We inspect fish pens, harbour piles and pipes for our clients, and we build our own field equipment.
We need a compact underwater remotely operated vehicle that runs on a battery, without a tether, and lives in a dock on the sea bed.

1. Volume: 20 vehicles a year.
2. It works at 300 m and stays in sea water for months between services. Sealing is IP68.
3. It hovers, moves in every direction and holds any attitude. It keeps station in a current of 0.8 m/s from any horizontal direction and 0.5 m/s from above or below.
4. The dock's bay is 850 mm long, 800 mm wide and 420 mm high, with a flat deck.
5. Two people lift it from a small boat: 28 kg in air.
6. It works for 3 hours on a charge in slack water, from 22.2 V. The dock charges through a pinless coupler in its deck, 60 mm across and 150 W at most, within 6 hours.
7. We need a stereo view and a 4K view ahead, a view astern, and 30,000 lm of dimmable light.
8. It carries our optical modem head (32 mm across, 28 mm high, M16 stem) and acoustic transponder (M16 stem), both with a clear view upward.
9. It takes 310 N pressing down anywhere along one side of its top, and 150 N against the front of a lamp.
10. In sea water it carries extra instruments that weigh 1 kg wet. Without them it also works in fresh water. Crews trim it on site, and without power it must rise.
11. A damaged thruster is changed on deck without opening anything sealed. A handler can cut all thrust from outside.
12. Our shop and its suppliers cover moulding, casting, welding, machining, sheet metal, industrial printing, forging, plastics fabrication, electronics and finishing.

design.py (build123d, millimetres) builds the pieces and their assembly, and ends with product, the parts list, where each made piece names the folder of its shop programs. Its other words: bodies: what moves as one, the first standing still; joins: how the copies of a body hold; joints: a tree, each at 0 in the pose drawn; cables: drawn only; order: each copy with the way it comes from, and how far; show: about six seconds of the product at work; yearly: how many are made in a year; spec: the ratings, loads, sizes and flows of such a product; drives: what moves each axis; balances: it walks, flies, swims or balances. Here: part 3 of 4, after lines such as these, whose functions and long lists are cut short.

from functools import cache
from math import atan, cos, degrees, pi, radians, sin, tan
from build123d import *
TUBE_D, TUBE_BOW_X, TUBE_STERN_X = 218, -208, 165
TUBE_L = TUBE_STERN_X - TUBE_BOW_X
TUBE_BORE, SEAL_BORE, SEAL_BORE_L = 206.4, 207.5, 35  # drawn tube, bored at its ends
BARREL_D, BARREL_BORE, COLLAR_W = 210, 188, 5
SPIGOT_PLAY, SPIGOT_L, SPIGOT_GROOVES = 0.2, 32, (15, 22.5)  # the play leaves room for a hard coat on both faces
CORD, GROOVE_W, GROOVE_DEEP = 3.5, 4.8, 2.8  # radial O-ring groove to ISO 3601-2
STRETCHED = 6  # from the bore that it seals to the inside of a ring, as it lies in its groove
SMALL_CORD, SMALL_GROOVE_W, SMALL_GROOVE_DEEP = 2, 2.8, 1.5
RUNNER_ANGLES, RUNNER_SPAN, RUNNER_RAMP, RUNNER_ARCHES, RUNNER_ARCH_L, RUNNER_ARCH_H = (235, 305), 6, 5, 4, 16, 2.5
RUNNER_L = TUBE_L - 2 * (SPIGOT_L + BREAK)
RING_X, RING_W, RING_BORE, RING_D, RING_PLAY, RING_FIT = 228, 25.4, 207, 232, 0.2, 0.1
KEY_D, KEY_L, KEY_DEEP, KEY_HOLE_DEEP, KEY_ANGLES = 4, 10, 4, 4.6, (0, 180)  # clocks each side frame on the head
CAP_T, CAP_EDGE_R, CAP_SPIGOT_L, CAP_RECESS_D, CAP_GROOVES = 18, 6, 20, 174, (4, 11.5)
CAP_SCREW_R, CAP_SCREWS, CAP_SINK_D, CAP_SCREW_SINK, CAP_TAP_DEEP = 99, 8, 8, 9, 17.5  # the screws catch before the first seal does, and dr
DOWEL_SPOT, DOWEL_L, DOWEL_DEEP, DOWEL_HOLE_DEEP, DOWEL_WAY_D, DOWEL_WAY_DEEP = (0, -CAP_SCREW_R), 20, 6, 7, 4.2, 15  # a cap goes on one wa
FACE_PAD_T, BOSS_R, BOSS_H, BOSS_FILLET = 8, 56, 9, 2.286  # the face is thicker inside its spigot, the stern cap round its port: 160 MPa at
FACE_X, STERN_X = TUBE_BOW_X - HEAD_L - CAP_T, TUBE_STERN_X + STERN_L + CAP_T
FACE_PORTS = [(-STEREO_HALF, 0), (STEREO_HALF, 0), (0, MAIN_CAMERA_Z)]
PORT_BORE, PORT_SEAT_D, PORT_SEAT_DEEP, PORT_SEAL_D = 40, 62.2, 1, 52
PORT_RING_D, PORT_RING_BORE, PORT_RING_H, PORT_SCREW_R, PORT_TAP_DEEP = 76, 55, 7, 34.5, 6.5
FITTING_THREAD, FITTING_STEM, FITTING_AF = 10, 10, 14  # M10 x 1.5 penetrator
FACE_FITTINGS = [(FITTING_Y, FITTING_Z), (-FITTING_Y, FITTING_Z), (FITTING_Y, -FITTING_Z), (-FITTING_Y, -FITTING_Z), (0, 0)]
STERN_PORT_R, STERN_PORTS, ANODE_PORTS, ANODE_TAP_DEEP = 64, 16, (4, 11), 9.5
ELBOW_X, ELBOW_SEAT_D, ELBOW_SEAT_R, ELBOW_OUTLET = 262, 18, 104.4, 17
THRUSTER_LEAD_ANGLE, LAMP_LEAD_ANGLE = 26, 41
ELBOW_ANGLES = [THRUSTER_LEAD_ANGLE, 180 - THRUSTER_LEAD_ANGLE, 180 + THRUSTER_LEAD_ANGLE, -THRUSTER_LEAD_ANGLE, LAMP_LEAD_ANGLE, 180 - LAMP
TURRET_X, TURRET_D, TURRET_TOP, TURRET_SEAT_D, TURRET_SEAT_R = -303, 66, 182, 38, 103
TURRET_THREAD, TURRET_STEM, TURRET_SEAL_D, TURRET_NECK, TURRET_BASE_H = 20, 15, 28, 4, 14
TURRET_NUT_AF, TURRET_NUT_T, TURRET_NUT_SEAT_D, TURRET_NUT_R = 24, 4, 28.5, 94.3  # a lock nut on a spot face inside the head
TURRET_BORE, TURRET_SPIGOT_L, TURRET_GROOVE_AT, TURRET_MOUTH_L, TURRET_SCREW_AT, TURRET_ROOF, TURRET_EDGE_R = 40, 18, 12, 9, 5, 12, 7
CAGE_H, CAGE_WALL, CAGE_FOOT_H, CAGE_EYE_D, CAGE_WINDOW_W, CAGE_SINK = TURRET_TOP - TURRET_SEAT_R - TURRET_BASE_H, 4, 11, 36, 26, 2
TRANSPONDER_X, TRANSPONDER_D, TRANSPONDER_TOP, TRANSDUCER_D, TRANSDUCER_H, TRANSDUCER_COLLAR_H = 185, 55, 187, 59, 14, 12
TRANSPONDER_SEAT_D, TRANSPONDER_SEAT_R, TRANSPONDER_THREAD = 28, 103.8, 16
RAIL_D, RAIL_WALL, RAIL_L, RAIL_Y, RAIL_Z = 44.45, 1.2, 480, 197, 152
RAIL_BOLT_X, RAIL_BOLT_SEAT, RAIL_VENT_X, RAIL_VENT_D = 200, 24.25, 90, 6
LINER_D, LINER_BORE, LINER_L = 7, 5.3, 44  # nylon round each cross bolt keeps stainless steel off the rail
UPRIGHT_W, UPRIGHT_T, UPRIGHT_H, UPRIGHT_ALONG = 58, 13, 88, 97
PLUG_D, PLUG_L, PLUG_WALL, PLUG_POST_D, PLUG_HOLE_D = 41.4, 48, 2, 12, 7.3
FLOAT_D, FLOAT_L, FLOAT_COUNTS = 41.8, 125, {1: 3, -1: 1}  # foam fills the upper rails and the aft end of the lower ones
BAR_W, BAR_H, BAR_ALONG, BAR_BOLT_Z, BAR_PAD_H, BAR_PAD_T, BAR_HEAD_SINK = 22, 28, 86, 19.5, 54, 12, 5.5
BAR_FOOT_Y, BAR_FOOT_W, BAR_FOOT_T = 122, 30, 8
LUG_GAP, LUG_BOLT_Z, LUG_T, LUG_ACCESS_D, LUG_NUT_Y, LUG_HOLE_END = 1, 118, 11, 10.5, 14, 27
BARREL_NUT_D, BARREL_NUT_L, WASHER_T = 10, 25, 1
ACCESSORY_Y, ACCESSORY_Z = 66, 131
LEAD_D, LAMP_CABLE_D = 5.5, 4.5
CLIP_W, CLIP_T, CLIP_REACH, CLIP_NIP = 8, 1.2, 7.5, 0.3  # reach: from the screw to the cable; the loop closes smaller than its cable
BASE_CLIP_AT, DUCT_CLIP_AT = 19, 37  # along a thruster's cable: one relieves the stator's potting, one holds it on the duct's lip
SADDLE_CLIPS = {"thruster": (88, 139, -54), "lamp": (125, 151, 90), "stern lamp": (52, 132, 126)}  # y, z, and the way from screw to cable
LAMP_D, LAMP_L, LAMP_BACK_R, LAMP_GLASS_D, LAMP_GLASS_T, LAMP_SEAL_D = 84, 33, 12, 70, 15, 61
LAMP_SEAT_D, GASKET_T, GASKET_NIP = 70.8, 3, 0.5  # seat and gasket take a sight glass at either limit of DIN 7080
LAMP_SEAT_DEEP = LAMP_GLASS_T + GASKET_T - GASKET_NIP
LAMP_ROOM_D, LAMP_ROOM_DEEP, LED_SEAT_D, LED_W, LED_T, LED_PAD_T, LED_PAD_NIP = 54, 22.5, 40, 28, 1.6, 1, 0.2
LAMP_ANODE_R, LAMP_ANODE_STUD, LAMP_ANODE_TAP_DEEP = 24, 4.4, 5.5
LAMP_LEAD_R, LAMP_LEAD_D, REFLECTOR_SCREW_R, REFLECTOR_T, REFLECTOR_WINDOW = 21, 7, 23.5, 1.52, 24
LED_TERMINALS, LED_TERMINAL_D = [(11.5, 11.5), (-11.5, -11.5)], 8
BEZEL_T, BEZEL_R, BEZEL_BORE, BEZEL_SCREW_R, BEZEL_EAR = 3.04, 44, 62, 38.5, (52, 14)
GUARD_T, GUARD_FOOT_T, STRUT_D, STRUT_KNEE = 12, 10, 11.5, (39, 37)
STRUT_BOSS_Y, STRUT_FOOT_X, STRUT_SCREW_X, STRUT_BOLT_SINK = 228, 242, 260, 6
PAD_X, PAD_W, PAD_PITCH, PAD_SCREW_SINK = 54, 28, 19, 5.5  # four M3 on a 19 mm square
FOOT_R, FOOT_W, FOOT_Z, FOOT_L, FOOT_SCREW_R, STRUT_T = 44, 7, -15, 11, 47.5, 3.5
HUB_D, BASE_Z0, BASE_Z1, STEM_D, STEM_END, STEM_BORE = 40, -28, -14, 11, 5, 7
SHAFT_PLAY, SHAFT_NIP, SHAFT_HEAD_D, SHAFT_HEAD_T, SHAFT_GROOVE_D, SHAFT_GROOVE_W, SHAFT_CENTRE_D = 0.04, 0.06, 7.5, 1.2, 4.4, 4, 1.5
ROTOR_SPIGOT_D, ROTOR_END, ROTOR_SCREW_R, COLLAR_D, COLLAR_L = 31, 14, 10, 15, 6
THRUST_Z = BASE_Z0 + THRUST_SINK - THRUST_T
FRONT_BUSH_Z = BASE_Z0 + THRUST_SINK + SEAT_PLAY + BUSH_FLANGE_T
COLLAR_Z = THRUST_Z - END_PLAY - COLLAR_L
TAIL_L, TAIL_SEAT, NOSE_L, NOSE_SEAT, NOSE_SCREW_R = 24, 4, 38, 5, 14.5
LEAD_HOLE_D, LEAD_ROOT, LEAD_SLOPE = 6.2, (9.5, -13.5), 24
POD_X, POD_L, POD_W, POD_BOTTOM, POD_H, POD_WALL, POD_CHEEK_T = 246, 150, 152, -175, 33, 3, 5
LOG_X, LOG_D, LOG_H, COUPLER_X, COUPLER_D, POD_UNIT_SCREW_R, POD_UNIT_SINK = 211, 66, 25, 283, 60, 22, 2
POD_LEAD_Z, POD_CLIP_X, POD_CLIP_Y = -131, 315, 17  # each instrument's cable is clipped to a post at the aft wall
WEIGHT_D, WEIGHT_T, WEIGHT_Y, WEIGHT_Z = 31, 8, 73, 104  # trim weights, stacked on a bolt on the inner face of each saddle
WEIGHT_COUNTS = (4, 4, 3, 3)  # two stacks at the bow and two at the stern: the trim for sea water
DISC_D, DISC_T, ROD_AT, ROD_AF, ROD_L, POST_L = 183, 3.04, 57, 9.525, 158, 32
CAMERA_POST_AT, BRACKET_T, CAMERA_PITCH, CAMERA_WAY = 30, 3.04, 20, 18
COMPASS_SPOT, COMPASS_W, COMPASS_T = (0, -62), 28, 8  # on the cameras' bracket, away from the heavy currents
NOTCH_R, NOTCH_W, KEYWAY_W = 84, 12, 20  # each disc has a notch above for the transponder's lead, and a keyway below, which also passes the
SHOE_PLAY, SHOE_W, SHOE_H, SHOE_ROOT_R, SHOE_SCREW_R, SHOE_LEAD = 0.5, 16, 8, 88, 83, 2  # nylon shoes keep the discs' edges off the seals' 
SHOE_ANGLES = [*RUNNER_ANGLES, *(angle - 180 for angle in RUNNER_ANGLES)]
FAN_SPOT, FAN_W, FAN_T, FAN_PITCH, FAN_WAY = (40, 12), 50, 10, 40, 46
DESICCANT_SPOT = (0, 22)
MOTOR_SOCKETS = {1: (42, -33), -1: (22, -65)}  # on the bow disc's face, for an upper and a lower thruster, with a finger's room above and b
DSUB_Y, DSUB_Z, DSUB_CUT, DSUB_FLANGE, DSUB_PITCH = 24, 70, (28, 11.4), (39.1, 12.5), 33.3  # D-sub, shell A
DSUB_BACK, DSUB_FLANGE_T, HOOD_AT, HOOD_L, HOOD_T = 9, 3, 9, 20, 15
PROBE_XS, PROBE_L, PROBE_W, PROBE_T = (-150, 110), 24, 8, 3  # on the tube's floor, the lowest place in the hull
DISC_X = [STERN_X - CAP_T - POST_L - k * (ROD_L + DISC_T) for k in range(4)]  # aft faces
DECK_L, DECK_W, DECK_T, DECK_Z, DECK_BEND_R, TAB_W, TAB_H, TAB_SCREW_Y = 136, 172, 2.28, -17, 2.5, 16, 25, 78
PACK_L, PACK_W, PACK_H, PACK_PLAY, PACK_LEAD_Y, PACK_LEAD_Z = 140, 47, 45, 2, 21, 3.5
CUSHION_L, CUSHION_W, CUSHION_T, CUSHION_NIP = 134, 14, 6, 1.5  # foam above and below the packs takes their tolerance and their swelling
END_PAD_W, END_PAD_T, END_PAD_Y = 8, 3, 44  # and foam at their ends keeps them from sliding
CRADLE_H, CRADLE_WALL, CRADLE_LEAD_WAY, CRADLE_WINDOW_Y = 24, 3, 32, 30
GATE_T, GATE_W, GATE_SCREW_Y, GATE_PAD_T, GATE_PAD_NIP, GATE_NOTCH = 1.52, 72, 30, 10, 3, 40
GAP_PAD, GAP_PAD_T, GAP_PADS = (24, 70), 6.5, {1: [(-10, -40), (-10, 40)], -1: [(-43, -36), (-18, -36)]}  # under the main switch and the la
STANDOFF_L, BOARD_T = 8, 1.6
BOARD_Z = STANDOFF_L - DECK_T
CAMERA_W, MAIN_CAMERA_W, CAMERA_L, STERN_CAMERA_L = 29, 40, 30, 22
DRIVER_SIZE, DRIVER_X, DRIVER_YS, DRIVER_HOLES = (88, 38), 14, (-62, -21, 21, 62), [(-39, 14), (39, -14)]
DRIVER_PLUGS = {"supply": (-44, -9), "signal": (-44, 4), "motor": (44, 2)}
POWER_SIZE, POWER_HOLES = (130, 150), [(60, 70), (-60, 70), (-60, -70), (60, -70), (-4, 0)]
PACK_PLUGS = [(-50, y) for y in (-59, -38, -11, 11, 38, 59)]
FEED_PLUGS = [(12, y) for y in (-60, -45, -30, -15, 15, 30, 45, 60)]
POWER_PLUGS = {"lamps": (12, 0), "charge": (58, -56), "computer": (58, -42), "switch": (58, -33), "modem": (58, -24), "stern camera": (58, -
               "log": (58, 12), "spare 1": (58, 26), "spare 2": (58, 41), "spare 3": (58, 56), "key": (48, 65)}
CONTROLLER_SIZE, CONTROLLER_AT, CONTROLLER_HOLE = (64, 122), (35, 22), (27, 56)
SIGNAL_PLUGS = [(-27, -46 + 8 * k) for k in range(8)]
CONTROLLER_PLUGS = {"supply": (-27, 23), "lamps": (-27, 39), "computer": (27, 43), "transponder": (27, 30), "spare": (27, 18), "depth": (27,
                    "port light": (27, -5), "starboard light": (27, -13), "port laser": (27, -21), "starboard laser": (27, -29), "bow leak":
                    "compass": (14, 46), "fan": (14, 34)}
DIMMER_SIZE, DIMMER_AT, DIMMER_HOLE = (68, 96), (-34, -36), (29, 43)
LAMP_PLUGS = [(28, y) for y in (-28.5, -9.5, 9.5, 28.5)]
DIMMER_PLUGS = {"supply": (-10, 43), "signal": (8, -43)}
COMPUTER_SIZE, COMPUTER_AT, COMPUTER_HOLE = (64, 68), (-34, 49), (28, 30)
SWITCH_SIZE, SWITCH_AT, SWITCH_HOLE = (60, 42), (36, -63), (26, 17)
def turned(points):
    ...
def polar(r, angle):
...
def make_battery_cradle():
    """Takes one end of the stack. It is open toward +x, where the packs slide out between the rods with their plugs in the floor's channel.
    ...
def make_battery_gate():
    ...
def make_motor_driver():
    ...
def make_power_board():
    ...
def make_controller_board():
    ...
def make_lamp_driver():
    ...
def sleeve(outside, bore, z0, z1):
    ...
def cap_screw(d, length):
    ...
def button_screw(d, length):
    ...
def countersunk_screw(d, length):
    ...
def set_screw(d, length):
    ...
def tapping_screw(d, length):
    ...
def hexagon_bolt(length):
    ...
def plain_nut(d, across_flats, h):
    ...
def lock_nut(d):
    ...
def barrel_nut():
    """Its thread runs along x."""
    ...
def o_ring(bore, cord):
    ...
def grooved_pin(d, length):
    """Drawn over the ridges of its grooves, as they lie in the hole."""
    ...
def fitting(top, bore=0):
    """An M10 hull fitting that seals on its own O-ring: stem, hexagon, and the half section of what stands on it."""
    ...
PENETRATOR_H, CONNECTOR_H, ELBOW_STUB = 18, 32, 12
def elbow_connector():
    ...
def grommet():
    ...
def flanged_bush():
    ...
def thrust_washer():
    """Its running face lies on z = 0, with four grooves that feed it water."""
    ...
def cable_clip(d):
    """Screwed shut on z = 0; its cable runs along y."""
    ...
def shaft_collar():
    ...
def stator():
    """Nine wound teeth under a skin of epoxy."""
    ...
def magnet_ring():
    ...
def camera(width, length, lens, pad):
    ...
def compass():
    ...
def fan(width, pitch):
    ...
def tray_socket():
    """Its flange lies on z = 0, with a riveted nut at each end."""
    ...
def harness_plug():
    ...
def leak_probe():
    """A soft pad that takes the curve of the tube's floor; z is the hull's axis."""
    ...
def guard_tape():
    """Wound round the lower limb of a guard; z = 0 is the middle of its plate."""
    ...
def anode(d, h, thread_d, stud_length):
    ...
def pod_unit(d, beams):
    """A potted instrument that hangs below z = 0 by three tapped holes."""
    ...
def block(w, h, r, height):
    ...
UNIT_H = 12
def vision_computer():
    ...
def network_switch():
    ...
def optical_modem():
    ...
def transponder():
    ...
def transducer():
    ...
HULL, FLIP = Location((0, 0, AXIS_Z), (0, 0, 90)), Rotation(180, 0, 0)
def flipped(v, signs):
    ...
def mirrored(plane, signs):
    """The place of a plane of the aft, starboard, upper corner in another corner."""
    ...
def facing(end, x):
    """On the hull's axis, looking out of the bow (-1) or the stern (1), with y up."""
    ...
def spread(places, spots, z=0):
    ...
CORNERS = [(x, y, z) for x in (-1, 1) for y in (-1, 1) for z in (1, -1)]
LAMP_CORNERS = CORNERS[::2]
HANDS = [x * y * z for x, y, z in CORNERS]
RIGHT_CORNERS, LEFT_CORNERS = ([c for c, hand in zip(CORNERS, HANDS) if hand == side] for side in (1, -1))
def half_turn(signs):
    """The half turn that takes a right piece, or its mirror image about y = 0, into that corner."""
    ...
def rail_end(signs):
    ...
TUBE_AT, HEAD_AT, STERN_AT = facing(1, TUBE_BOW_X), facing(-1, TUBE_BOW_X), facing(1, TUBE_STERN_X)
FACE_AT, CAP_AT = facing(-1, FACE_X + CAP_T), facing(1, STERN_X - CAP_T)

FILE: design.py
JOINT_SCREWS_AT = [TUBE_AT * seat.offset(-0.12).location for seat in tube_screw_seats()]
KEYS_AT = [HEAD_AT * seat.offset(-KEY_DEEP).location for seat in KEY_SEATS]
RUNNERS_AT = [TUBE_AT * Rotation(0, 0, angle) * Pos(0, 0, (TUBE_L - RUNNER_L) / 2) for angle in RUNNER_ANGLES]
PORTS_AT = spread([FACE_AT], FACE_PORTS, CAP_T) + spread([CAP_AT], [(0, 0)], CAP_T)
FACE_FITTINGS_AT, STERN_PORTS_AT = spread([FACE_AT], FACE_FITTINGS, CAP_T), spread([CAP_AT], STERN_SPOTS, CAP_T)
THRUSTER_PORTS, LAMP_PORTS, LOG_PORT, COUPLER_PORT = {(-1, 1): 1, (-1, -1): 6, (1, 1): 14, (1, -1): 9}, {-1: 0, 1: 15}, 7, 8
TETHER_PORT, SPARE_PORTS, KEY_PORT, VACUUM_PORT = 2, (3, 12, 5), 13, 10
CABLE_PORTS, ELBOW_PORTS = [LOG_PORT, COUPLER_PORT], [*THRUSTER_PORTS.values(), *LAMP_PORTS.values()]
# The plugs swivel: those of the bow lamps point up round the head, and those on the stern cap point outward.
ELBOW_TURNS = {LAMP_LEAD_ANGLE: 90, 180 - LAMP_LEAD_ANGLE: -90}
ELBOWS_AT = [HEAD_AT * radial(ELBOW_SEAT_R, angle, ELBOW_Z).location * Rotation(0, 0, ELBOW_TURNS.get(angle, 0)) for angle in ELBOW_ANGLES]
STERN_ELBOWS_AT = {k: CAP_AT * Plane((*STERN_SPOTS[k], CAP_T), x_dir=-Vector(STERN_SPOTS[k]), z_dir=UP).location for k in ELBOW_PORTS}
TURRET_AT = HEAD_AT * radial(TURRET_SEAT_R, 90, TURRET_Z).location
GLASS_SCREWS_AT = [TURRET_AT * radial(TURRET_D / 2 - CAGE_SINK, angle, TURRET_BASE_H + TURRET_SCREW_AT).location for angle in TURRET_SCREW_ANGLES]
TRANSPONDER_AT = HULL * Pos(TRANSPONDER_X, 0, TRANSPONDER_SEAT_R)

# frame
RAILS = [(y, z) for y in (-1, 1) for z in (1, -1)]
FLOATS = [(y, z, k) for y, z in RAILS for k in range(FLOAT_COUNTS[z])]
FLOATS_AT = [rail_end((1, y, z)) * Pos(0, 0, -PLUG_L - 1 - k * FLOAT_L) for y, z, k in FLOATS]
LINERS_AT = [rail_end(c) * seat.offset(-PLUG_D / 2).location for c in CORNERS for seat in PLUG_BOLTS]
RAIL_BOLT_PLANE = Plane((RAIL_BOLT_X, RAIL_Y, RAIL_Z + RAIL_BOLT_SEAT))
RAIL_BOLTS_AT = [mirrored(RAIL_BOLT_PLANE, c) for c in CORNERS]
SADDLES_AT, BARS_AT = ([half_turn(c) * plane.location for c in RIGHT_CORNERS] for plane in (SADDLE, BAR))
BAR_BOLTS_AT = spread([place * Plane.YZ.location for place in BARS_AT], BAR_BOLTS, UPRIGHT_T - BAR_HEAD_SINK)
BAR_NUTS_AT = [place * FLIP for place in spread([place * Plane.YZ.location for place in BARS_AT], BAR_BOLTS, -BAR_FOOT_T)]
FOOT_BOLTS_AT = spread(SADDLES_AT, [(BAR_FOOT_Y, z) for _, z in BAR_BOLTS], RING_W + BAR_FOOT_T + WASHER_T)
FOOT_GRIP = RING_W + BAR_FOOT_T + 2 * WASHER_T
BARREL_NUTS_AT = spread(SADDLES_AT, SADDLE_HOLES[1][1], RING_W / 2)
ARM_BOLTS_AT = [mirrored(STRUT_FACE.offset((GUARD_FOOT_T - STRUT_BOLT_SINK) * (c in LAMP_CORNERS)), c) for c in CORNERS]
CLAMP_BOLTS_AT = [mirrored(Plane((RING_X, LUG_GAP + LUG_T + WASHER_T, LUG_BOLT_Z), x_dir=(1, 0, 0), z_dir=(0, 1, 0)), c) for c in RIGHT_CORNERS]
POD_BOLT_GRIP = 2 * (POD_CHEEK_X + POD_CHEEK_T)
ACCESSORY_SPOTS = [(-ACCESSORY_Y, -ACCESSORY_Z), (ACCESSORY_Y, -ACCESSORY_Z)]
POD_BOLTS_AT = spread([facing(1, RING_X + POD_BOLT_GRIP / 2)], ACCESSORY_SPOTS)
ACCESSORY_WASHERS_AT = [place * Pos(0, 0, -POD_BOLT_GRIP) * FLIP for place in POD_BOLTS_AT]
STACKS_AT = [place * FLIP for place in spread([facing(end, end * RING_X) for end in (-1, 1)], [(-WEIGHT_Y, -WEIGHT_Z), (WEIGHT_Y, -WEIGHT_Z)], -RING_W / 2)]
WEIGHTS_AT = [place * Pos(0, 0, k * WEIGHT_T) for place, count in zip(STACKS_AT, WEIGHT_COUNTS) for k in range(count)]
TRIM_NUTS_AT = [place * Pos(0, 0, count * WEIGHT_T) for place, count in zip(STACKS_AT, WEIGHT_COUNTS)]
TRIM_WASHERS_AT = [place * Pos(0, 0, -RING_W) * FLIP for place in STACKS_AT]
POD_UNITS_AT = [HULL * Pos(x, 0, POD_SEAT_Z) for x, _ in POD_UNITS]
PAYLOAD_SCREWS_AT = [place * seat.location for place in BARS_AT for seat in BAR_SCREW_SEATS] + [HULL * seat.location for seat in POD_SCREW_SEATS]

# lamps
LAMPS_AT = [HULL * Plane(flipped(LAMP.offset(-BEZEL_T).origin, c), x_dir=UP.cross(flipped(LAMP.z_dir, c)), z_dir=flipped(LAMP.z_dir, c)).location for c in LAMP_CORNERS]
BEZELS_AT = [place * Rotation(0, 0, 0 if x * y > 0 else 180) for place, (x, y, _) in zip(LAMPS_AT, LAMP_CORNERS)]  # each with its slot outboard
LAMP_WASHERS_AT = [place * FLIP for place in spread(BEZELS_AT, OUTER_EARS, -GUARD_T)]
TAPED_CORNERS = [c for c in LAMP_CORNERS if c[0] > 0]
TAPES_AT = [HULL * Plane(flipped(LAMP.offset(-BEZEL_T - GUARD_T / 2).origin, c), x_dir=flipped(LAMP.x_dir, c), z_dir=flipped(LAMP.x_dir, c).cross(UP)).location for c in TAPED_CORNERS]
GUARD_INSERTS_AT = [mirrored(seat, c) for c in LAMP_CORNERS for seat in GUARD_SEATS]

# thrusters: each base is turned so that its cable leaves toward the saddle's arm
THRUSTERS_AT = [mirrored(THRUSTER, c) for c in CORNERS]
BASES_AT = [place * Rotation(0, 0, BASE_TURNS[hand]) for place, hand in zip(THRUSTERS_AT, HANDS)]
PADS_AT = spread([mirrored(PAD, c) for c in CORNERS], PAD_SPOTS)
ARM_SCREWS_AT = [place * radial(FOOT_SCREW_R, angle, FOOT_Z).location for place in THRUSTERS_AT for angle in ARM_ANGLES]
SET_SCREWS_AT = [place * radial(SHAFT_GROOVE_D / 2 + 4, 0, COLLAR_Z + COLLAR_L / 2).location for place in THRUSTERS_AT]

# cable clips: two on each thruster, one on a saddle for each stern thruster, and one for each instrument in the pod; the lamps have a smaller size
ARM_CLIPS = {name: Plane(SADDLE.location * Location((y, z, RING_W), (0, 0, turn))) for name, (y, z, turn) in SADDLE_CLIPS.items()}
STERN_CORNERS = [c for c in CORNERS if c[0] > 0]
CLIPS_AT = [*(place * BASE_CLIP.location for place in BASES_AT), *(place * DUCT_CLIPS[hand].location for place, hand in zip(THRUSTERS_AT, HANDS)),
            *(mirrored(ARM_CLIPS["thruster"], c) for c in STERN_CORNERS), *(HULL * seat.location for seat in POD_CLIPS)]
LAMP_CLIPS_AT = [mirrored(seat, c) for seat, among in ((CARRIER_CLIP, LAMP_CORNERS), (ARM_CLIPS["lamp"], LAMP_CORNERS), (ARM_CLIPS["stern lamp"], TAPED_CORNERS)) for c in among]

# tray
DISCS_AT = [facing(1, x - DISC_T) for x in DISC_X]
SHOE_FACES = [place * (FLIP if k == 2 else Pos(0, 0, DISC_T)) for k, place in enumerate(DISCS_AT)]  # none stands in the packs' bay
SHOES_AT = [place * Rotation(0, 0, angle) for place in SHOE_FACES for angle in SHOE_ANGLES]
DECKS_AT = {1: HULL * Pos(DISC_X[1] + ROD_L / 2, 0, DECK_Z), -1: HULL * Pos(DISC_X[3] + ROD_L / 2, 0, DECK_Z) * Rotation(0, 0, 180)}
BATTERY_X = DISC_X[2] + ROD_L / 2
GATE_AT = HULL * Plane((BATTERY_X, GATE_X, 0), x_dir=(1, 0, 0), z_dir=(0, 1, 0)).location
CRADLES_AT = [facing(-1, BATTERY_X + ROD_L / 2) * Rotation(0, 0, 180), facing(1, BATTERY_X - ROD_L / 2)]
CUSHIONS_AT = spread(CRADLES_AT, [(0, side * (STACK_Y - CUSHION_T / 2)) for side in (-1, 1)], CRADLE_H - CUSHION_W)
BRACKET_AT = FACE_AT * Pos(0, 0, -FACE_PAD_T - POST_L - BRACKET_T)
COMPASS_AT = BRACKET_AT * Pos(*COMPASS_SPOT, BRACKET_T)
FAN_AT, *SOCKETS_AT = (place * FLIP for place in spread(DISCS_AT[3:], [FAN_SPOT, *DSUB_SPOTS]))
MOTOR_SOCKETS_AT = [place * FLIP for place in spread(DISCS_AT[3:], MOTOR_SPOTS)]
CAMERAS_AT = spread([BRACKET_AT], FACE_PORTS, BRACKET_T) + [DISCS_AT[0] * Pos(0, 0, DISC_T)]
TABS_AT = spread([facing(1, DISC_X[0]), facing(-1, DISC_X[1] - DISC_T), facing(1, DISC_X[2]), facing(-1, DISC_X[3] - DISC_T)], TAB_SCREWS)
DRIVERS_AT = [DECKS_AT[end] * Pos(DRIVER_X, y, -STANDOFF_L) * FLIP for end in (1, -1) for y in DRIVER_YS]
POWER_AT = DECKS_AT[1] * Pos(0, 0, BOARD_Z)
CONTROLLER_PLACE, DIMMER_PLACE, COMPUTER_PLACE, SWITCH_PLACE = spread([DECKS_AT[-1]], [CONTROLLER_AT, DIMMER_AT, COMPUTER_AT, SWITCH_AT], BOARD_Z)
STANDOFFS_AT = [place for end, posts in ((1, POWER_HOLES), (-1, BOW_DECK_POSTS))
                for place in [*(p * FLIP for p in spread([DECKS_AT[end]], DRIVER_POSTS)), *spread([DECKS_AT[end]], posts, -DECK_T)]]

if __name__ == "__main__":
    dome, port_ring, rail, duct, motor_base = make_dome(), make_port_ring(), make_rail(), make_duct(), make_motor_base()
    nose_cone, tail_cone, rotor_hub, right_propeller, left_propeller = make_nose_cone(), make_tail_cone(), make_rotor_hub(), make_right_propeller(), make_left_propeller()
    right_carrier, left_carrier, right_guard, left_guard = make_right_carrier(), make_left_carrier(), make_right_lamp_guard(), make_left_lamp_guard()
    lamp_body, bezel, reflector, weight = make_lamp_body(), make_lamp_bezel(), make_reflector(), make_trim_weight()
    disc, rod, post, cradle, driver = make_tray_disc(), make_tray_rod(), make_post(), make_battery_cradle(), make_motor_driver()
    nut, washer, standoff, stereo_camera = lock_nut(5), sleeve(10, 5.3, 0, WASHER_T), sleeve(STANDOFF_D, 3, 0, STANDOFF_L), camera(CAMERA_W, CAMERA_L, 22, FACE_PAD_T)
    penetrator = fitting([(6.5, 5), (6.5, PENETRATOR_H - 2), (5, PENETRATOR_H)], LEAD_HOLE_D)
    signal_light = fitting([(5.5, 5), (5.5, 7), (4.5, 9.5), (2, 11)])

    def copies(part, places, then=Location()):
        return [place * then * part for place in places]

    assembly = Compound(children=[
        TUBE_AT * make_hull_tube(),  # Hull tube-1
        *copies(make_runner(), RUNNERS_AT),  # Runner
        HEAD_AT * make_camera_head(),  # Camera head-1
        STERN_AT * make_stern_barrel(),  # Stern barrel-1
        STERN_AT * make_tray_key(),  # Tray key-1
        FACE_AT * make_face_plate(),  # Face plate-1
        CAP_AT * make_stern_cap(),  # Stern cap-1
        *copies(o_ring(SEAL_BORE - STRETCHED, CORD), [place * Pos(0, 0, -z - GROOVE_W / 2) for place in (HEAD_AT, STERN_AT) for z in SPIGOT_GROOVES]),  # Hull seal
        *copies(o_ring(BARREL_BORE - STRETCHED, CORD), [place * Pos(0, 0, -z - GROOVE_W / 2) for place in (FACE_AT, CAP_AT) for z in CAP_GROOVES]),  # Cap seal
        *copies(countersunk_screw(4, 8), JOINT_SCREWS_AT),  # Joint screw
        *copies(cap_screw(4, 25), spread([FACE_AT, CAP_AT], CAP_SCREW_SPOTS, CAP_T - CAP_SCREW_SINK)),  # Cap screw
        *copies(grooved_pin(KEY_D, DOWEL_L), spread([FACE_AT, CAP_AT], [DOWEL_SPOT], DOWEL_DEEP - DOWEL_L)),  # Cap dowel
        *copies(grooved_pin(KEY_D, KEY_L), KEYS_AT),  # Frame dowel
        *copies(dome, [*PORTS_AT[:2], PORTS_AT[3]], Pos(0, 0, -PORT_SEAT_DEEP)),  # Dome
        PORTS_AT[2] * Pos(0, 0, -PORT_SEAT_DEEP) * make_flat_window(),  # Flat window-1
        *copies(o_ring(PORT_SEAL_D - SMALL_CORD, SMALL_CORD), PORTS_AT, Pos(0, 0, -PORT_SEAT_DEEP - SMALL_GROOVE_DEEP / 2)),  # Port seal
        *copies(port_ring, PORTS_AT),  # Port ring
        *copies(button_screw(3, 12), spread(PORTS_AT, port_screws([(0, 0)]), PORT_RING_H)),  # Port screw
        FACE_FITTINGS_AT[0] * signal_light,  # Port light-1
        FACE_FITTINGS_AT[1] * signal_light,  # Starboard light-1
        *copies(fitting([(6, 5), (6, 8), (4, 8), (4, 7)]), FACE_FITTINGS_AT[2:4]),  # Laser scaler
        FACE_FITTINGS_AT[4] * fitting([(5, 5), (4.5, 7), (2, 7), (2, 6)]),  # Depth sensor-1
        *copies(elbow_connector(), [*ELBOWS_AT, *STERN_ELBOWS_AT.values()]),  # Elbow connector
        *copies(fitting([(6.5, 5), (6.5, 8), (7.5, 8), (7.5, 20), (4.5, CONNECTOR_H)], LEAD_HOLE_D), [STERN_PORTS_AT[k] for k in CABLE_PORTS]),  # Cable connector
        *copies(fitting([(6.5, 5), (6.5, 24), (4, 30)]), [STERN_PORTS_AT[k] for k in (TETHER_PORT, *SPARE_PORTS)]),  # Bulkhead connector
        STERN_PORTS_AT[KEY_PORT] * fitting([(5, 5), (5, 9), (6.8, 9), (6.8, 22)]),  # Stop switch-1
        STERN_PORTS_AT[VACUUM_PORT] * fitting([(4, 5), (4, 7), (6.5, 7), (6.5, 14)]),  # Vacuum plug-1
        *copies(anode(20, 12, 6, 7.5), [STERN_PORTS_AT[k] for k in ANODE_PORTS]),  # Anode
        TURRET_AT * make_turret_base(),  # Turret base-1
        TURRET_AT * Pos(0, 0, TURRET_NUT_R - TURRET_SEAT_R) * FLIP * plain_nut(TURRET_THREAD, TURRET_NUT_AF, TURRET_NUT_T),  # Turret nut-1
        TURRET_AT * Pos(0, 0, TURRET_BASE_H) * make_turret_glass(),  # Turret glass-1
        TURRET_AT * Pos(0, 0, TURRET_BASE_H) * make_turret_cage(),  # Turret cage-1
        TURRET_AT * Pos(0, 0, -SMALL_GROOVE_DEEP / 2) * o_ring(TURRET_SEAL_D - SMALL_CORD, SMALL_CORD),  # Turret seal-1
        TURRET_AT * Pos(0, 0, TURRET_BASE_H + TURRET_GROOVE_AT + SMALL_GROOVE_W / 2) * o_ring(36, SMALL_CORD),  # Glass seal-1
        *copies(button_screw(3, 16), GLASS_SCREWS_AT),  # Glass screw
        TURRET_AT * Pos(0, 0, TURRET_SPIGOT_TOP) * optical_modem(),  # Optical modem-1
        TRANSPONDER_AT * transponder(),  # Transponder-1
        HULL * Pos(TRANSPONDER_X, 0, TRANSPONDER_TOP - TRANSDUCER_H) * transducer(),  # Transducer-1
        *copies(right_carrier, map(half_turn, RIGHT_CORNERS)),  # Right carrier
        *copies(left_carrier, map(half_turn, LEFT_CORNERS)),  # Left carrier
        *copies(rail, [HULL * Pos(0, y * RAIL_Y, z * RAIL_Z) for y, z in RAILS]),  # Rail
        *copies(make_rail_plug(), map(rail_end, CORNERS)),  # Rail plug
        *copies(sleeve(LINER_D, LINER_BORE, -LINER_L / 2, LINER_L / 2), LINERS_AT),  # Bolt liner
        *copies(sleeve(FLOAT_D, 0, -FLOAT_L, 0), FLOATS_AT),  # Float
        *copies(button_screw(5, 55), RAIL_BOLTS_AT),  # Rail bolt
        *copies(nut, RAIL_BOLTS_AT, Pos(0, 0, -2 * RAIL_BOLT_SEAT) * FLIP),  # Rail nut
        *copies(make_saddle(), SADDLES_AT),  # Saddle
        *copies(barrel_nut(), BARREL_NUTS_AT),  # Barrel nut
        *copies(cap_screw(5, 80), ARM_BOLTS_AT),  # Arm bolt
        *copies(make_bar(), BARS_AT),  # Bar
        *copies(cap_screw(5, 45), FOOT_BOLTS_AT),  # Foot bolt
        *[place * Pos(0, 0, z) * washer for z in (-WASHER_T, -FOOT_GRIP) for place in FOOT_BOLTS_AT],  # Foot washer
        *copies(nut, FOOT_BOLTS_AT, Pos(0, 0, -FOOT_GRIP) * FLIP),  # Foot nut
        *copies(cap_screw(5, 25), BAR_BOLTS_AT),  # Bar bolt
        *copies(nut, BAR_NUTS_AT),  # Bar nut
        *copies(cap_screw(5, 35), CLAMP_BOLTS_AT),  # Clamp bolt
        *copies(washer, CLAMP_BOLTS_AT, Pos(0, 0, -WASHER_T)),  # Clamp washer
        HULL * make_belly_pod(),  # Belly pod-1
        POD_UNITS_AT[0] * pod_unit(LOG_D, (22, corners(13, 13))),  # Velocity log-1
        POD_UNITS_AT[1] * pod_unit(COUPLER_D, (44,)),  # Charging coupler-1
        *copies(cap_screw(3, 8), spread(POD_UNITS_AT, circle_of(POD_UNIT_SCREW_R, 3, 30), POD_WALL)),  # Instrument screw
        *copies(tapping_screw(4.2, 13), PAYLOAD_SCREWS_AT),  # Payload screw
        *copies(weight, WEIGHTS_AT),  # Trim weight
        *copies(washer, TRIM_WASHERS_AT),  # Trim washer
        *copies(hexagon_bolt(70), TRIM_WASHERS_AT, Pos(0, 0, WASHER_T)),  # Trim bolt
        *copies(nut, TRIM_NUTS_AT),  # Trim nut
        *copies(cap_screw(5, 45), POD_BOLTS_AT),  # Accessory bolt
        *copies(washer, ACCESSORY_WASHERS_AT),  # Accessory washer
        *copies(nut, ACCESSORY_WASHERS_AT, Pos(0, 0, WASHER_T)),  # Accessory nut
        *copies(right_guard, [half_turn(c) for c in LAMP_CORNERS if c in RIGHT_CORNERS]),  # Right lamp guard
        *copies(left_guard, [half_turn(c) for c in LAMP_CORNERS if c in LEFT_CORNERS]),  # Left lamp guard
        *copies(sleeve(5, 4, -6, 0), GUARD_INSERTS_AT),  # Guard insert
        *copies(button_screw(4, 16), GUARD_INSERTS_AT, Pos(0, 0, GUARD_FOOT_T)),  # Guard screw
        *copies(guard_tape(), TAPES_AT),  # Guard tape
        *copies(lamp_body, LAMPS_AT),  # Lamp body
        *copies(anode(12, 8, 4, LAMP_ANODE_STUD), LAMPS_AT, LAMP_ANODE_SEAT),  # Lamp anode
        *copies(block(LED_W, LED_W, 1, LED_PAD_T), LAMPS_AT, Pos(0, 0, LED_SEAT_Z)),  # Thermal pad
        *copies(block(LED_W, LED_W, 1, LED_T), LAMPS_AT, Pos(0, 0, -LAMP_ROOM_DEEP - LED_T)),  # LED array
        *copies(reflector, LAMPS_AT, Pos(0, 0, -LAMP_ROOM_DEEP)),  # Reflector
        *copies(button_screw(3, 6), spread(LAMPS_AT, REFLECTOR_SCREWS, REFLECTOR_T - LAMP_ROOM_DEEP)),  # Reflector screw
        *copies(o_ring(LAMP_SEAL_D - SMALL_CORD, SMALL_CORD), LAMPS_AT, Pos(0, 0, -LAMP_SEAT_DEEP - SMALL_GROOVE_DEEP / 2)),  # Lamp seal
        *copies(sleeve(LAMP_GLASS_D, 0, 0, LAMP_GLASS_T), LAMPS_AT, Pos(0, 0, -LAMP_SEAT_DEEP)),  # Lamp glass
        *copies(sleeve(LAMP_GLASS_D, BEZEL_BORE, 0, GASKET_T), LAMPS_AT, Pos(0, 0, LAMP_GLASS_T - LAMP_SEAT_DEEP)),  # Lamp gasket
        *copies(bezel, BEZELS_AT),  # Lamp bezel
        *copies(button_screw(3, 10), spread(LAMPS_AT, BEZEL_SCREWS, BEZEL_T)),  # Bezel screw
        *copies(tapping_screw(4.2, 13), spread(BEZELS_AT, INNER_EARS, BEZEL_T)),  # Lamp screw
        *copies(button_screw(4, 25), spread(BEZELS_AT, OUTER_EARS, BEZEL_T)),  # Lamp bolt
        *copies(sleeve(12, 4.3, 0, WASHER_T), LAMP_WASHERS_AT),  # Lamp washer
        *copies(lock_nut(4), LAMP_WASHERS_AT, Pos(0, 0, WASHER_T)),  # Lamp nut
        *copies(penetrator, LAMPS_AT, Pos(0, LAMP_LEAD_R, -LAMP_L) * FLIP),  # Lamp penetrator
        *copies(duct, THRUSTERS_AT),  # Duct
        *copies(motor_base, BASES_AT),  # Motor base
        *copies(nose_cone, BASES_AT),  # Nose cone
        *copies(stator(), BASES_AT),  # Stator
        *copies(flanged_bush(), [place * end for place in THRUSTERS_AT for end in (Pos(0, 0, FRONT_BUSH_Z) * FLIP, Pos(0, 0, STEM_END))]),  # Bush
        *copies(thrust_washer(), BASES_AT, Pos(0, 0, THRUST_Z)),  # Thrust washer
        *copies(magnet_ring(), THRUSTERS_AT),  # Magnet ring
        *copies(rotor_hub, THRUSTERS_AT),  # Rotor hub
        *copies(make_shaft(), THRUSTERS_AT),  # Shaft
        *copies(shaft_collar(), THRUSTERS_AT, Pos(0, 0, COLLAR_Z)),  # Collar
        *copies(set_screw(3, 4), SET_SCREWS_AT),  # Collar screw
        *copies(right_propeller, [place for place, hand in zip(THRUSTERS_AT, HANDS) if hand > 0]),  # Right propeller
        *copies(left_propeller, [place for place, hand in zip(THRUSTERS_AT, HANDS) if hand < 0]),  # Left propeller
        *copies(tail_cone, THRUSTERS_AT),  # Tail cone
        *copies(cap_screw(3, 14), spread(THRUSTERS_AT, ROTOR_SCREWS, TAIL_Z + TAIL_SEAT)),  # Propeller screw
        *copies(tapping_screw(2.9, 13), spread(BASES_AT, NOSE_SCREWS, BASE_Z0 - NOSE_SEAT), FLIP),  # Nose screw
        *copies(tapping_screw(2.9, 9.5), ARM_SCREWS_AT),  # Arm screw
        *copies(sleeve(4, 3, -5, 0), PADS_AT),  # Pad insert
        *copies(cap_screw(3, 12), PADS_AT, Pos(0, 0, UPRIGHT_T - PAD_SCREW_SINK)),  # Pad screw
        *copies(cable_clip(LEAD_D), CLIPS_AT),  # Cable clip
        *copies(cable_clip(LAMP_CABLE_D), LAMP_CLIPS_AT),  # Lamp cable clip
        *copies(tapping_screw(2.9, 9.5), CLIPS_AT + LAMP_CLIPS_AT, Pos(0, 0, 2 * CLIP_T)),  # Clip screw
        *copies(post, [*spread([FACE_AT], CAMERA_POSTS, -FACE_PAD_T), *spread([CAP_AT], TRAY_POSTS)], FLIP),  # Post
        BRACKET_AT * make_camera_bracket(),  # Camera bracket-1
        BRACKET_AT * grommet(),  # Grommet-1
        *copies(stereo_camera, CAMERAS_AT[:2]),  # Stereo camera
        CAMERAS_AT[2] * camera(MAIN_CAMERA_W, CAMERA_L, 34, FACE_PAD_T),  # Main camera-1
        CAMERAS_AT[3] * camera(CAMERA_W, STERN_CAMERA_L, 22, 0),  # Stern camera-1
        COMPASS_AT * compass(),  # Compass-1
        *copies(cap_screw(3, 8), spread([BRACKET_AT], BRACKET_SCREWS), FLIP),  # Camera screw
        *copies(cap_screw(3, 8), spread(DISCS_AT[:1], CAMERA_SCREWS), FLIP),  # Stern camera screw
        *copies(cap_screw(5, 12), [*spread([BRACKET_AT], CAMERA_POSTS), *spread(DISCS_AT[3:], TRAY_POSTS)], FLIP),  # Post screw
        *copies(disc, DISCS_AT[:3]),  # Tray disc
        DISCS_AT[3] * make_bow_disc(),  # Bow disc-1
        *copies(make_disc_shoe(), SHOES_AT),  # Disc shoe
        *copies(tapping_screw(2.9, 9.5), SHOES_AT, Pos(SHOE_SCREW_R, 0, -DISC_T) * FLIP),  # Shoe screw
        FAN_AT * fan(FAN_W, FAN_PITCH),  # Fan-1
        *copies(cap_screw(3, 8), spread([FAN_AT], FAN_SCREWS, -DISC_T), FLIP),  # Fan screw
        *copies(tray_socket(), SOCKETS_AT),  # Tray socket
        *copies(tray_socket(), MOTOR_SOCKETS_AT),  # Motor socket
        *copies(cap_screw(3, 6), spread(SOCKETS_AT + MOTOR_SOCKETS_AT, DSUB_SCREWS, -DISC_T), FLIP),  # Socket screw
        *copies(harness_plug(), SOCKETS_AT),  # Harness plug
        *copies(harness_plug(), MOTOR_SOCKETS_AT),  # Motor plug
        *copies(rod, spread(DISCS_AT[:3], TRAY_POSTS), FLIP),  # Tray rod
        DECKS_AT[1] * make_stern_deck(),  # Stern deck-1
        DECKS_AT[-1] * make_bow_deck(),  # Bow deck-1
        *copies(turned([(2, -0.9), (CLINCH_D / 2, -0.9), (CLINCH_D / 2, 0), (3.95, 0), (3.95, 2), (2, 2)]), TABS_AT, Pos(0, 0, -DISC_T - DECK_T) * FLIP),  # Deck nut
        *copies(button_screw(4, 8), TABS_AT),  # Deck screw
        *copies(cradle, CRADLES_AT),  # Battery cradle
        *copies(block(CUSHION_L, CUSHION_T, 0.5, CUSHION_W), CUSHIONS_AT),  # Cradle pad
        *copies(block(CUSHION_L, END_PAD_W, 0.5, END_PAD_T), spread(CRADLES_AT, [(0, -END_PAD_Y), (0, END_PAD_Y)], CRADLE_FLOOR)),  # End pad
        *copies(block(PACK_W, PACK_H, 4, PACK_L), spread([facing(1, BATTERY_X - PACK_L / 2)], PACK_SPOTS)),  # Battery pack

        *copies(sleeve(4, 3, -5, 0), spread([GATE_AT], GATE_SCREWS)),  # Gate insert
        GATE_AT * make_battery_gate(),  # Battery gate-1
        GATE_AT * FLIP * block(100, 70, 3, GATE_PAD_T),  # Battery pad-1
        *copies(button_screw(3, 6), spread([GATE_AT], GATE_SCREWS, GATE_T)),  # Gate screw
        *copies(block(*GAP_PAD, 1, GAP_PAD_T), [place for end, spots in GAP_PADS.items() for place in spread([DECKS_AT[end]], spots)]),  # Gap pad
        *copies(driver, DRIVERS_AT),  # Motor driver
        POWER_AT * make_power_board(),  # Power board-1
        CONTROLLER_PLACE * make_controller_board(),  # Controller board-1
        DIMMER_PLACE * make_lamp_driver(),  # Lamp driver-1
        COMPUTER_PLACE * vision_computer(),  # Vision computer-1
        SWITCH_PLACE * network_switch(),  # Network switch-1
        *copies(standoff, STANDOFFS_AT),  # Standoff
        *copies(button_screw(3, 6), STANDOFFS_AT, Pos(0, 0, STANDOFF_L + BOARD_T)),  # Board screw
        *copies(leak_probe(), [facing(1, x) for x in PROBE_XS]),  # Leak probe
        DISCS_AT[3] * Pos(*DESICCANT_SPOT) * FLIP * block(28, 60, 5, 9),  # Desiccant-1
    ])


# ================================================================ cables
def spot(place, x=0, y=0, z=0):
    """A point of a placed piece, measured from the middle of the hull."""
    return (HULL.inverse() * place * Pos(x, y, z)).position


def way(place, x=0, y=0, z=1):
    """A direction of a placed piece, as the product stands."""
    return [round(v, 5) for v in (place * Pos(x, y, z)).position - place.position]


def distinct(points):
    points = [Vector(p) for p in points]
    return [p for p, before in zip(points, [None, *points]) if before is None or (p - before).length > 0.01]


def cable(d, finish, *points, bend=8):
    """A cable along straight runs between the points, with the corners rounded as widely as the runs allow."""
    points = distinct(points)
    runs = [b - a for a, b in zip(points, points[1:])]
    reach = [0, *(tan(radians(a.get_angle(b)) / 2) for a, b in zip(runs, runs[1:])), 0]
    through = [(points[0], runs[0])]
    for k in range(1, len(runs)):
        radius = min(bend * d, *(0.98 * runs[i].length / (reach[i] + reach[i + 1] + 1e-9) for i in (k - 1, k)))
        if reach[k] > 0.01:
            through += [(points[k] - runs[k - 1].normalized() * radius * reach[k], runs[k - 1]), (points[k] + runs[k].normalized() * radius * reach[k], runs[k])]
    through.append((points[-1], runs[-1]))
    return {"d": d, "finish": finish, "through": [["hull", [round(v, 2) for v in (HULL * Pos(p)).position], way(HULL, *run.normalized())] for p, run in through]}


def cores(d, colours, *points):
    """Leads that lie side by side along the points."""
    points = distinct(points)
    runs = [(b - a).normalized() for a, b in zip(points, points[1:])]
    side, offsets = runs[0].cross(UP if abs(runs[0].Z) < 0.9 else Vector(1, 0, 0)).normalized(), []
    for before, after in zip([runs[0], *runs], [*runs, runs[-1]]):
        offsets.append(side - before * side.dot(before + after) / before.dot(before + after))
        side = offsets[-1] - after * offsets[-1].dot(after)
    return [cable(d, f"{colour} plastic", *(p + offset * (k - (len(colours) - 1) / 2) * (d + 0.1) for p, offset in zip(points, offsets))) for k, colour in enumerate(colours)]


def pair(*points):
    """Both leads of a lamp, a light, a probe or a switch."""
    return cores(1.3, ("red", "black"), *points)


def plug(place, xy, height, on=BOARD_T + 2):
    """Out of an upright plug and up to that height."""
    foot = spot(place, *xy, on)
    return [foot, Vector(foot.X, foot.Y, height)]


def driver_plug(k, name, run):
    """Out of a plug at a motor driver's end, and on along the hull."""
    x, y = DRIVER_PLUGS[name]
    return [spot(DRIVERS_AT[k], x + step * (1 if x > 0 else -1), y, BOARD_T + 3) for step in (-3 if name == "signal" else -9, run)]


def over_batteries(lane, side=1):
    """From the bow bay to the stern bay through the discs' upper or lower windows."""
    y, z = 6.5 * (lane % 10) - 29, side * (58 + 7 * (lane // 10))
    return [Vector(DISC_X[2] - 18, y, z), Vector(DISC_X[1] + 15, y, z)]


def through_deck(end, y, top, bottom):
    """Down through the gap between a deck and the batteries."""
    x = spot(DECKS_AT[end], -(DECK_L + ROD_L) / 4).X
    return [Vector(x, y, top), Vector(x, y, bottom)]


def inward(port, run):
    """From a fitting's stem in the stern cap, forward."""
    return [spot(STERN_PORTS_AT[port], z=-FITTING_STEM), spot(STERN_PORTS_AT[port], z=-CAP_T - run)]


def into_connector(port):
    """From astern, straight through a connector."""
    return [spot(STERN_PORTS_AT[port], z=z) for z in (52, CONNECTOR_H, -FITTING_STEM)]


def through_clip(seat, d, before, after):
    """Straight through a clip, from so far before its middle to so far after it, measured along its y."""
    half = CLIP_W / 2 if after > before else -CLIP_W / 2
    return [seat.from_local_coords((CLIP_REACH, y, loop_height(d))) for y in (before, -half, half, after)]


def into_elbow(place, run):
    """From so far before a right-angle plug, into it."""
    return [spot(place, -x, 0, ELBOW_OUTLET) for x in (run, ELBOW_STUB, 2)]


def outer_lead(d, signs, points):
    """A cable of the aft, starboard, upper corner, as it lies in another corner."""
    return cable(d, "black rubber", *(flipped(p, signs) for p in points))


def from_elbow(signs, angle, r):
    return [flipped((ELBOW_X, *polar(radius, angle)), signs) for radius in (ELBOW_SEAT_R - FITTING_STEM, r)]


# Which leads go through which socket on the bow disc: the face's to port, the hull's to starboard.
HARNESSES = (("port laser", "port light", "depth", "compass", "starboard light", "starboard laser"), ("modem", "transponder", "bow leak", "stern leak", "lamp -1", "lamp 1"))
PIN_Y = {name: y + 4.4 * (k - 2.5) for (y, _), names in zip(DSUB_SPOTS, HARNESSES) for k, name in enumerate(names)}
HOOD_X = DISC_X[3] - DISC_T - HOOD_AT - HOOD_L / 2


def into_plug(name):
    """Up into a harness plug's hood."""
    return [Vector(HOOD_X, PIN_Y[name], z) for z in (44, DSUB_Z - HOOD_T / 2)]


def from_socket(name):
    return [Vector(DISC_X[3] - DISC_T + DSUB_BACK + run, PIN_Y[name], DSUB_Z) for run in (0, 13)]


def driver_of(signs):
    """Upper thrusters go to the inner drivers of their end, lower ones to the outer."""
    x, y, z = signs
    return (0 if x > 0 else 4) + {(-1, -1): 0, (-1, 1): 1, (1, 1): 2, (1, -1): 3}[x * y, z]


def bow_motor_leads(signs, motor):
    """From the fitting in a loop of slack to a plug on the bow disc, which so reaches out of the head's mouth; and from the socket's back to the driver."""
    _, y, z = signs
    socket, wall = MOTOR_SOCKETS_AT[MOTOR_SPOTS.index((y * MOTOR_SOCKETS[z][0], MOTOR_SOCKETS[z][1]))], from_elbow(signs, THRUSTER_LEAD_ANGLE, 86)
    hood, lead_in, back, lead_out = (spot(socket, z=run) for run in (HOOD_AT + HOOD_L, HOOD_AT + HOOD_L + 9, -DSUB_BACK, -DSUB_BACK - 12))
    slack = [(-312, 80, 34), (-312, 83, -4), (lead_in.X, 80, -16)] if z > 0 else [(-312, 76, -40), (-312, 50, -62), (lead_in.X, 46, -65)]
    turn = [Vector(x, motor[0].Y, -46 if z < 0 else -49) for x in (lead_out.X, motor[0].X)]
    return [[*wall, *(flipped(p, (1, y, 1)) for p in slack), lead_in, hood], [back, lead_out, *turn, *motor]]


def thruster_cables(signs):
    """Clipped at the motor's base and on the duct's lip. At the bow it turns straight into its plug; at the stern it loops to a clip on the saddle and follows the barrel."""
    k, port, base = driver_of(signs), THRUSTER_PORTS[signs[1:]], BASES_AT[CORNERS.index((1, 1, 1))]
    start, lip, stern_turn, bow_turn = (spot(base, *(LEAD_START + LEAD_WAY * s)) for s in (0, DUCT_CLIP_AT + CLIP_W / 2, 62, 68))
    if signs[0] > 0:
        motor = driver_plug(k, "motor", 34)[::-1]
        outside = [stern_turn, (246, 130, 140), *through_clip(ARM_CLIPS["thruster"], LEAD_D, 13, -38), *into_elbow(STERN_ELBOWS_AT[THRUSTER_PORTS[1, 1]], 48)]
        inside = [[spot(STERN_PORTS_AT[port], z=-FITTING_STEM), Vector(motor[0].X, *STERN_SPOTS[port]), *motor]]
    else:
        outside = [bow_turn, *(flipped(p, (-1, -1, 1)) for p in into_elbow(ELBOWS_AT[ELBOW_ANGLES.index(THRUSTER_LEAD_ANGLE)], 48))]
        inside = bow_motor_leads(signs, driver_plug(k, "motor", 14)[::-1])
    return [outer_lead(LEAD_D, signs, [start, lip, *outside]), *(core for points in inside for core in cores(1.5, ("blue", "green", "white"), *points))]


def lamp_cables(signs):
    """Clipped under the carrier's knuckle and along the saddle's arm."""
    k, port = LAMP_CORNERS.index(signs), LAMP_PORTS[signs[1]]
    start = [*(spot(LAMPS_AT[-1], 0, LAMP_LEAD_R, z) for z in (-LAMP_ROOM_DEEP - 4, -LAMP_L - PENETRATOR_H, -LAMP_L - PENETRATOR_H - 14)),
             *through_clip(CARRIER_CLIP, LAMP_CABLE_D, -30, 18), *through_clip(ARM_CLIPS["lamp"], LAMP_CABLE_D, -20, 45)]
    out = plug(DIMMER_PLACE, LAMP_PLUGS[k], 34)[::-1]
    if signs[0] > 0:
        outside = [*through_clip(ARM_CLIPS["stern lamp"], LAMP_CABLE_D, -12, 26), *into_elbow(STERN_ELBOWS_AT[LAMP_PORTS[1]], 48)]
        inside = pair(*inward(port, 62), *over_batteries(20 + 9 * (signs[1] > 0))[::-1], *out)
    else:
        outside = [flipped(p, (-1, -1, 1)) for p in into_elbow(ELBOWS_AT[ELBOW_ANGLES.index(LAMP_LEAD_ANGLE)], 50)]
        inside = [*pair(*from_elbow(signs, LAMP_LEAD_ANGLE, 70), *into_plug(f"lamp {signs[1]}")), *pair(*from_socket(f"lamp {signs[1]}"), *out)]
    return [outer_lead(LAMP_CABLE_D, signs, [*start, *outside]), *inside]


def led_leads(place):
    """The two cores of a lamp's cable, over the reflector to the LED's terminals."""
    start, over, (plus, minus) = -LAMP_ROOM_DEEP - 4, REFLECTOR_T + 2 - LAMP_ROOM_DEEP, LED_TERMINALS
    return [cable(1.3, finish, spot(place, side, LAMP_LEAD_R, start), *(spot(place, *p, over) for p in ((side, LAMP_LEAD_R), *run)), spot(place, *end, 0.6 - LAMP_ROOM_DEEP))
            for side, finish, run, end in ((0.8, "red plastic", [(9, 19), (14.5, 15.5)], plus), (-0.8, "black plastic", [(-18, 14), (-17, -8.5)], minus))]


def driver_cables(k):
    supply, signal, end = driver_plug(k, "supply", 26)[::-1], driver_plug(k, "signal", 20)[::-1], 1 if k < 4 else -1
    feed, command = plug(POWER_AT, FEED_PLUGS[(0, 1, 6, 7, 5, 4, 3, 2)[k]], 32), plug(CONTROLLER_PLACE, SIGNAL_PLUGS[k], 40)
    drop = through_deck(end, signal[0].Y, 40, signal[0].Z)
    if end > 0:
        feed += [*through_deck(1, max(-64, min(64, supply[0].Y)), 32, supply[0].Z), supply[1]]
        lane = over_batteries(3 + k)
        command += [lane[0], lane[1] + Vector(20, 0, 0), Vector(lane[1].X + 20, drop[0].Y, 24), Vector(drop[0].X, drop[0].Y, 10), drop[1], signal[1]]
    else:
        lane = over_batteries(18 - (0, 2, 5, 7)[k - 4], -1)[0]
        feed += [*through_deck(1, lane.Y, 32, lane.Z), Vector(DISC_X[2] - 14, lane.Y, lane.Z), Vector(DISC_X[2] - 26, supply[0].Y, supply[0].Z), supply[1]]
        command += [*drop, signal[1]]
    return [cable(3.5, "red plastic", *feed, bend=4.5), cable(1.6, "yellow plastic", *command)]


def pack_cable(k):
    (y, z), mouth = PACK_SPOTS[k], spot(POWER_AT, *PACK_PLUGS[k], BOARD_T + 6)
    y, z = y or PACK_LEAD_Y * (1 if z > 0 else -1), PACK_LEAD_Z * (1 if z > 0 else -1)
    return cable(4.3, "red plastic", (BATTERY_X + PACK_L / 2, y, z), (DISC_X[1] + 6, y, z), mouth - Vector(7, 0, 0), mouth + Vector(12, 0, 0))


def switch_plug(k, height=30):
    """Out of the network switch, and inboard below the tray's rod."""
    foot, top = plug(SWITCH_PLACE, (9 * (k % 5) - 18, 20 * (k // 5) - 10), height, UNIT_H)
    return [foot, top, Vector(top.X, 26, height)]


def computer_plug(k, height=44):
    return plug(COMPUTER_PLACE, (24, 8 * k - 20), height, UNIT_H)


def control_plug(name, height=30):
    return plug(CONTROLLER_PLACE, CONTROLLER_PLUGS[name], height)


def power_plug(name, height=36):
    return plug(POWER_AT, POWER_PLUGS[name], height)


def from_stern(port):
    """From a fitting in the stern cap through the nearest window of the first disc."""
    stem, y, z = inward(port, 12), *STERN_SPOTS[port]
    y, z = (max(-28, min(28, y)), 62 if z > 0 else -62) if abs(z) > 45 else (y, z)
    return [*stem, Vector(DISC_X[0] + 8, y, z), Vector(DISC_X[0] - 14, y, z)]


def from_below(port, *rest):
    """From a low fitting, up between the stern deck and the first disc."""
    stem, x = inward(port, 16), spot(DECKS_AT[1], (DECK_L + ROD_L) / 4).X
    y = -30 if STERN_SPOTS[port][0] < 0 else 30
    return [*stem, Vector(DISC_X[0] + 14, y, -30), Vector(x, y, -30), Vector(x, y, 26), *rest]


def from_face(place, z):
    """From the back of something on the face, until it is clear of the cameras' bracket."""
    start = spot(place, z=z)
    return [start, Vector(HOOD_X - 16, start.Y, start.Z)]


def camera_cable(k):
    """Through the bow disc's port window, to the computer."""
    y = (-24, -52, -36)[k]
    return cable(3, "black plastic", *from_face(CAMERAS_AT[k], 0), (HOOD_X, y, 30), (DISC_X[3] + 2, y, 30), *computer_plug(3 + k, 30)[::-1])


def probe_leads(x, y, lane, name):
    """Forward along the floor, through the bow disc's keyway, and up in front of the motors' plugs."""
    floor, sill, step, front = PROBE_T / 2 - TUBE_BORE / 2, PROBE_T / 2 - BARREL_BORE / 2, TUBE_BOW_X + SPIGOT_L, HOOD_X - 15
    detour = [(x - PROBE_L, y, floor), (step + 12, y, floor)] if y else []
    return [*pair((x - PROBE_L / 2, 0, floor), (x - PROBE_L / 2 - 2, 0, floor), *detour, (step + 7, lane, floor), (step - 3, lane, sill),
                  (front, lane, sill), (front, 3 * lane, -20), *into_plug(name)),
            *pair(*from_socket(name), *control_plug(name)[::-1])]


def transponder_cable():
    """Forward along the roof, so that the discs' upper notches pass it as the tray slides."""
    roof, lintel, y = TUBE_BORE / 2 - 1.5, NOTCH_R + 3, PIN_Y["transponder"]
    aft, fore = TUBE_STERN_X - SPIGOT_L, TUBE_BOW_X + SPIGOT_L
    return cable(2.5, "grey plastic", spot(TRANSPONDER_AT, z=-9), (TRANSPONDER_X, 0, lintel), (aft, 0, lintel), (aft - 30, 0, roof), (fore + 30, 0, roof), (fore, 0, lintel),
                 (HOOD_X + 12, 0, lintel), (HOOD_X, y, lintel), (HOOD_X, y, DSUB_Z + HOOD_T / 2))


def pod_cable(k, port):
    foot, side = spot(POD_UNITS_AT[k]), 1 if POD_CLIPS[k].origin.Y > 0 else -1
    clip = through_clip(POD_CLIPS[k], LEAD_D, -9 * side, (STERN_X + 52 - POD_CLIP_X) * side)
    return cable(LEAD_D, "black rubber", foot, Vector(foot.X, 0, POD_LEAD_Z), *clip, *into_connector(port))


# Supply rails
#   Battery, 22.2 V, 150 A: six packs, each on its own XT60 and 25 A fuse; the charging coupler feeds it with 150 W, 7.6 A at most,
#     through a 15 A blade fuse and an ideal diode, which together lose 0.4 W.
#   Main, 22.2 V, 116 A, or 148 A for seconds: from the battery through the power board's solid-state switch, which first charges the drives through 5.5 ohm.
#     The stop switch opens it, which cuts every drive and lamp. It feeds eight motor drivers (12 A each, 16 A for seconds) and the lamp driver (11 A),
#     each through its own 15 A fuse and XT30, and three converters and, each fused, the velocity log (1 A) and the payloads' nominal 24 V (2.5 A).
#   12 V, 5 A: stays in the hull, 2.8 A in all. A lead and a fuse each for the vision computer with its cameras (3 A), network switch, optical modem and stern camera (1 A).
#   12 V, 5 A: a second converter, for the three spare ports, each behind its own 3 A fuse.
#   5 V, 3 A: power board to controller, and on to fan, transponder, lights and lasers. 3.3 V, 0.3 A: made on the controller.
# Each stator: three phases from its own motor driver, which limits their current and reads speed from the back voltage; there is no brake or encoder.
# Each motor driver: a pulse from the controller, through a buffer that the watchdog latches shut. Each lamp: 18 V, 0.3 to 3 A from one channel of the lamp driver.
# The sea cools lamps and motors and wets the bushes: until the depth sensor reads water, the controller keeps the thrusters off and the lamps at a tenth.
# The fan drives the hull's air over the bow deck and back along the wet wall; the computer's own fan cools its heat sink.
# Bow cameras: vision computer. Stern camera, modem, log, coupler, tether and two spare ports: network switch. Depth, compass, leaks, transponder, third spare port: controller.
# Wire is thin-wall ETFE: 2 x 14 AWG from a pack, 2 x 16 AWG to a driver, 3 x 18 AWG to a motor, 2 x 20 AWG to a lamp. Twisted or sheathed cores are one cable here
# Each outside cable has a plug at the hull, and clips that keep it from the blades. The bow motors' contacts pass through their M10 holes before they snap into their plugs.
# To draw the tray, the face is jacked off, the two harness plugs and four motor plugs are pulled from the bow disc's face, and the three cameras' plugs from the cameras.
# A leak probe has a resistor across it: the controller reads 0.3 V when it is dry, nothing when its lead is cut, and over 1.5 V when it is wet.
# The transponder's and the probes' leads are taped to the wall and stay in the hull. The face's leads have 150 mm of slack; they run straight here
CABLES = [
    *[c for signs in CORNERS for c in thruster_cables(signs)],
    *[c for signs in LAMP_CORNERS for c in lamp_cables(signs)],
    *[c for place in LAMPS_AT for c in led_leads(place)],
    *[c for k in range(8) for c in driver_cables(k)],
    *[pack_cable(k) for k in range(6)],
    pod_cable(0, LOG_PORT), pod_cable(1, COUPLER_PORT),
    cable(3.5, "red plastic", *plug(DIMMER_PLACE, DIMMER_PLUGS["supply"], 58), *over_batteries(1), *power_plug("lamps", 58)[::-1]),
    cable(2.5, "red plastic", *computer_plug(0, 58), *over_batteries(0), *power_plug("computer", 58)[::-1]),
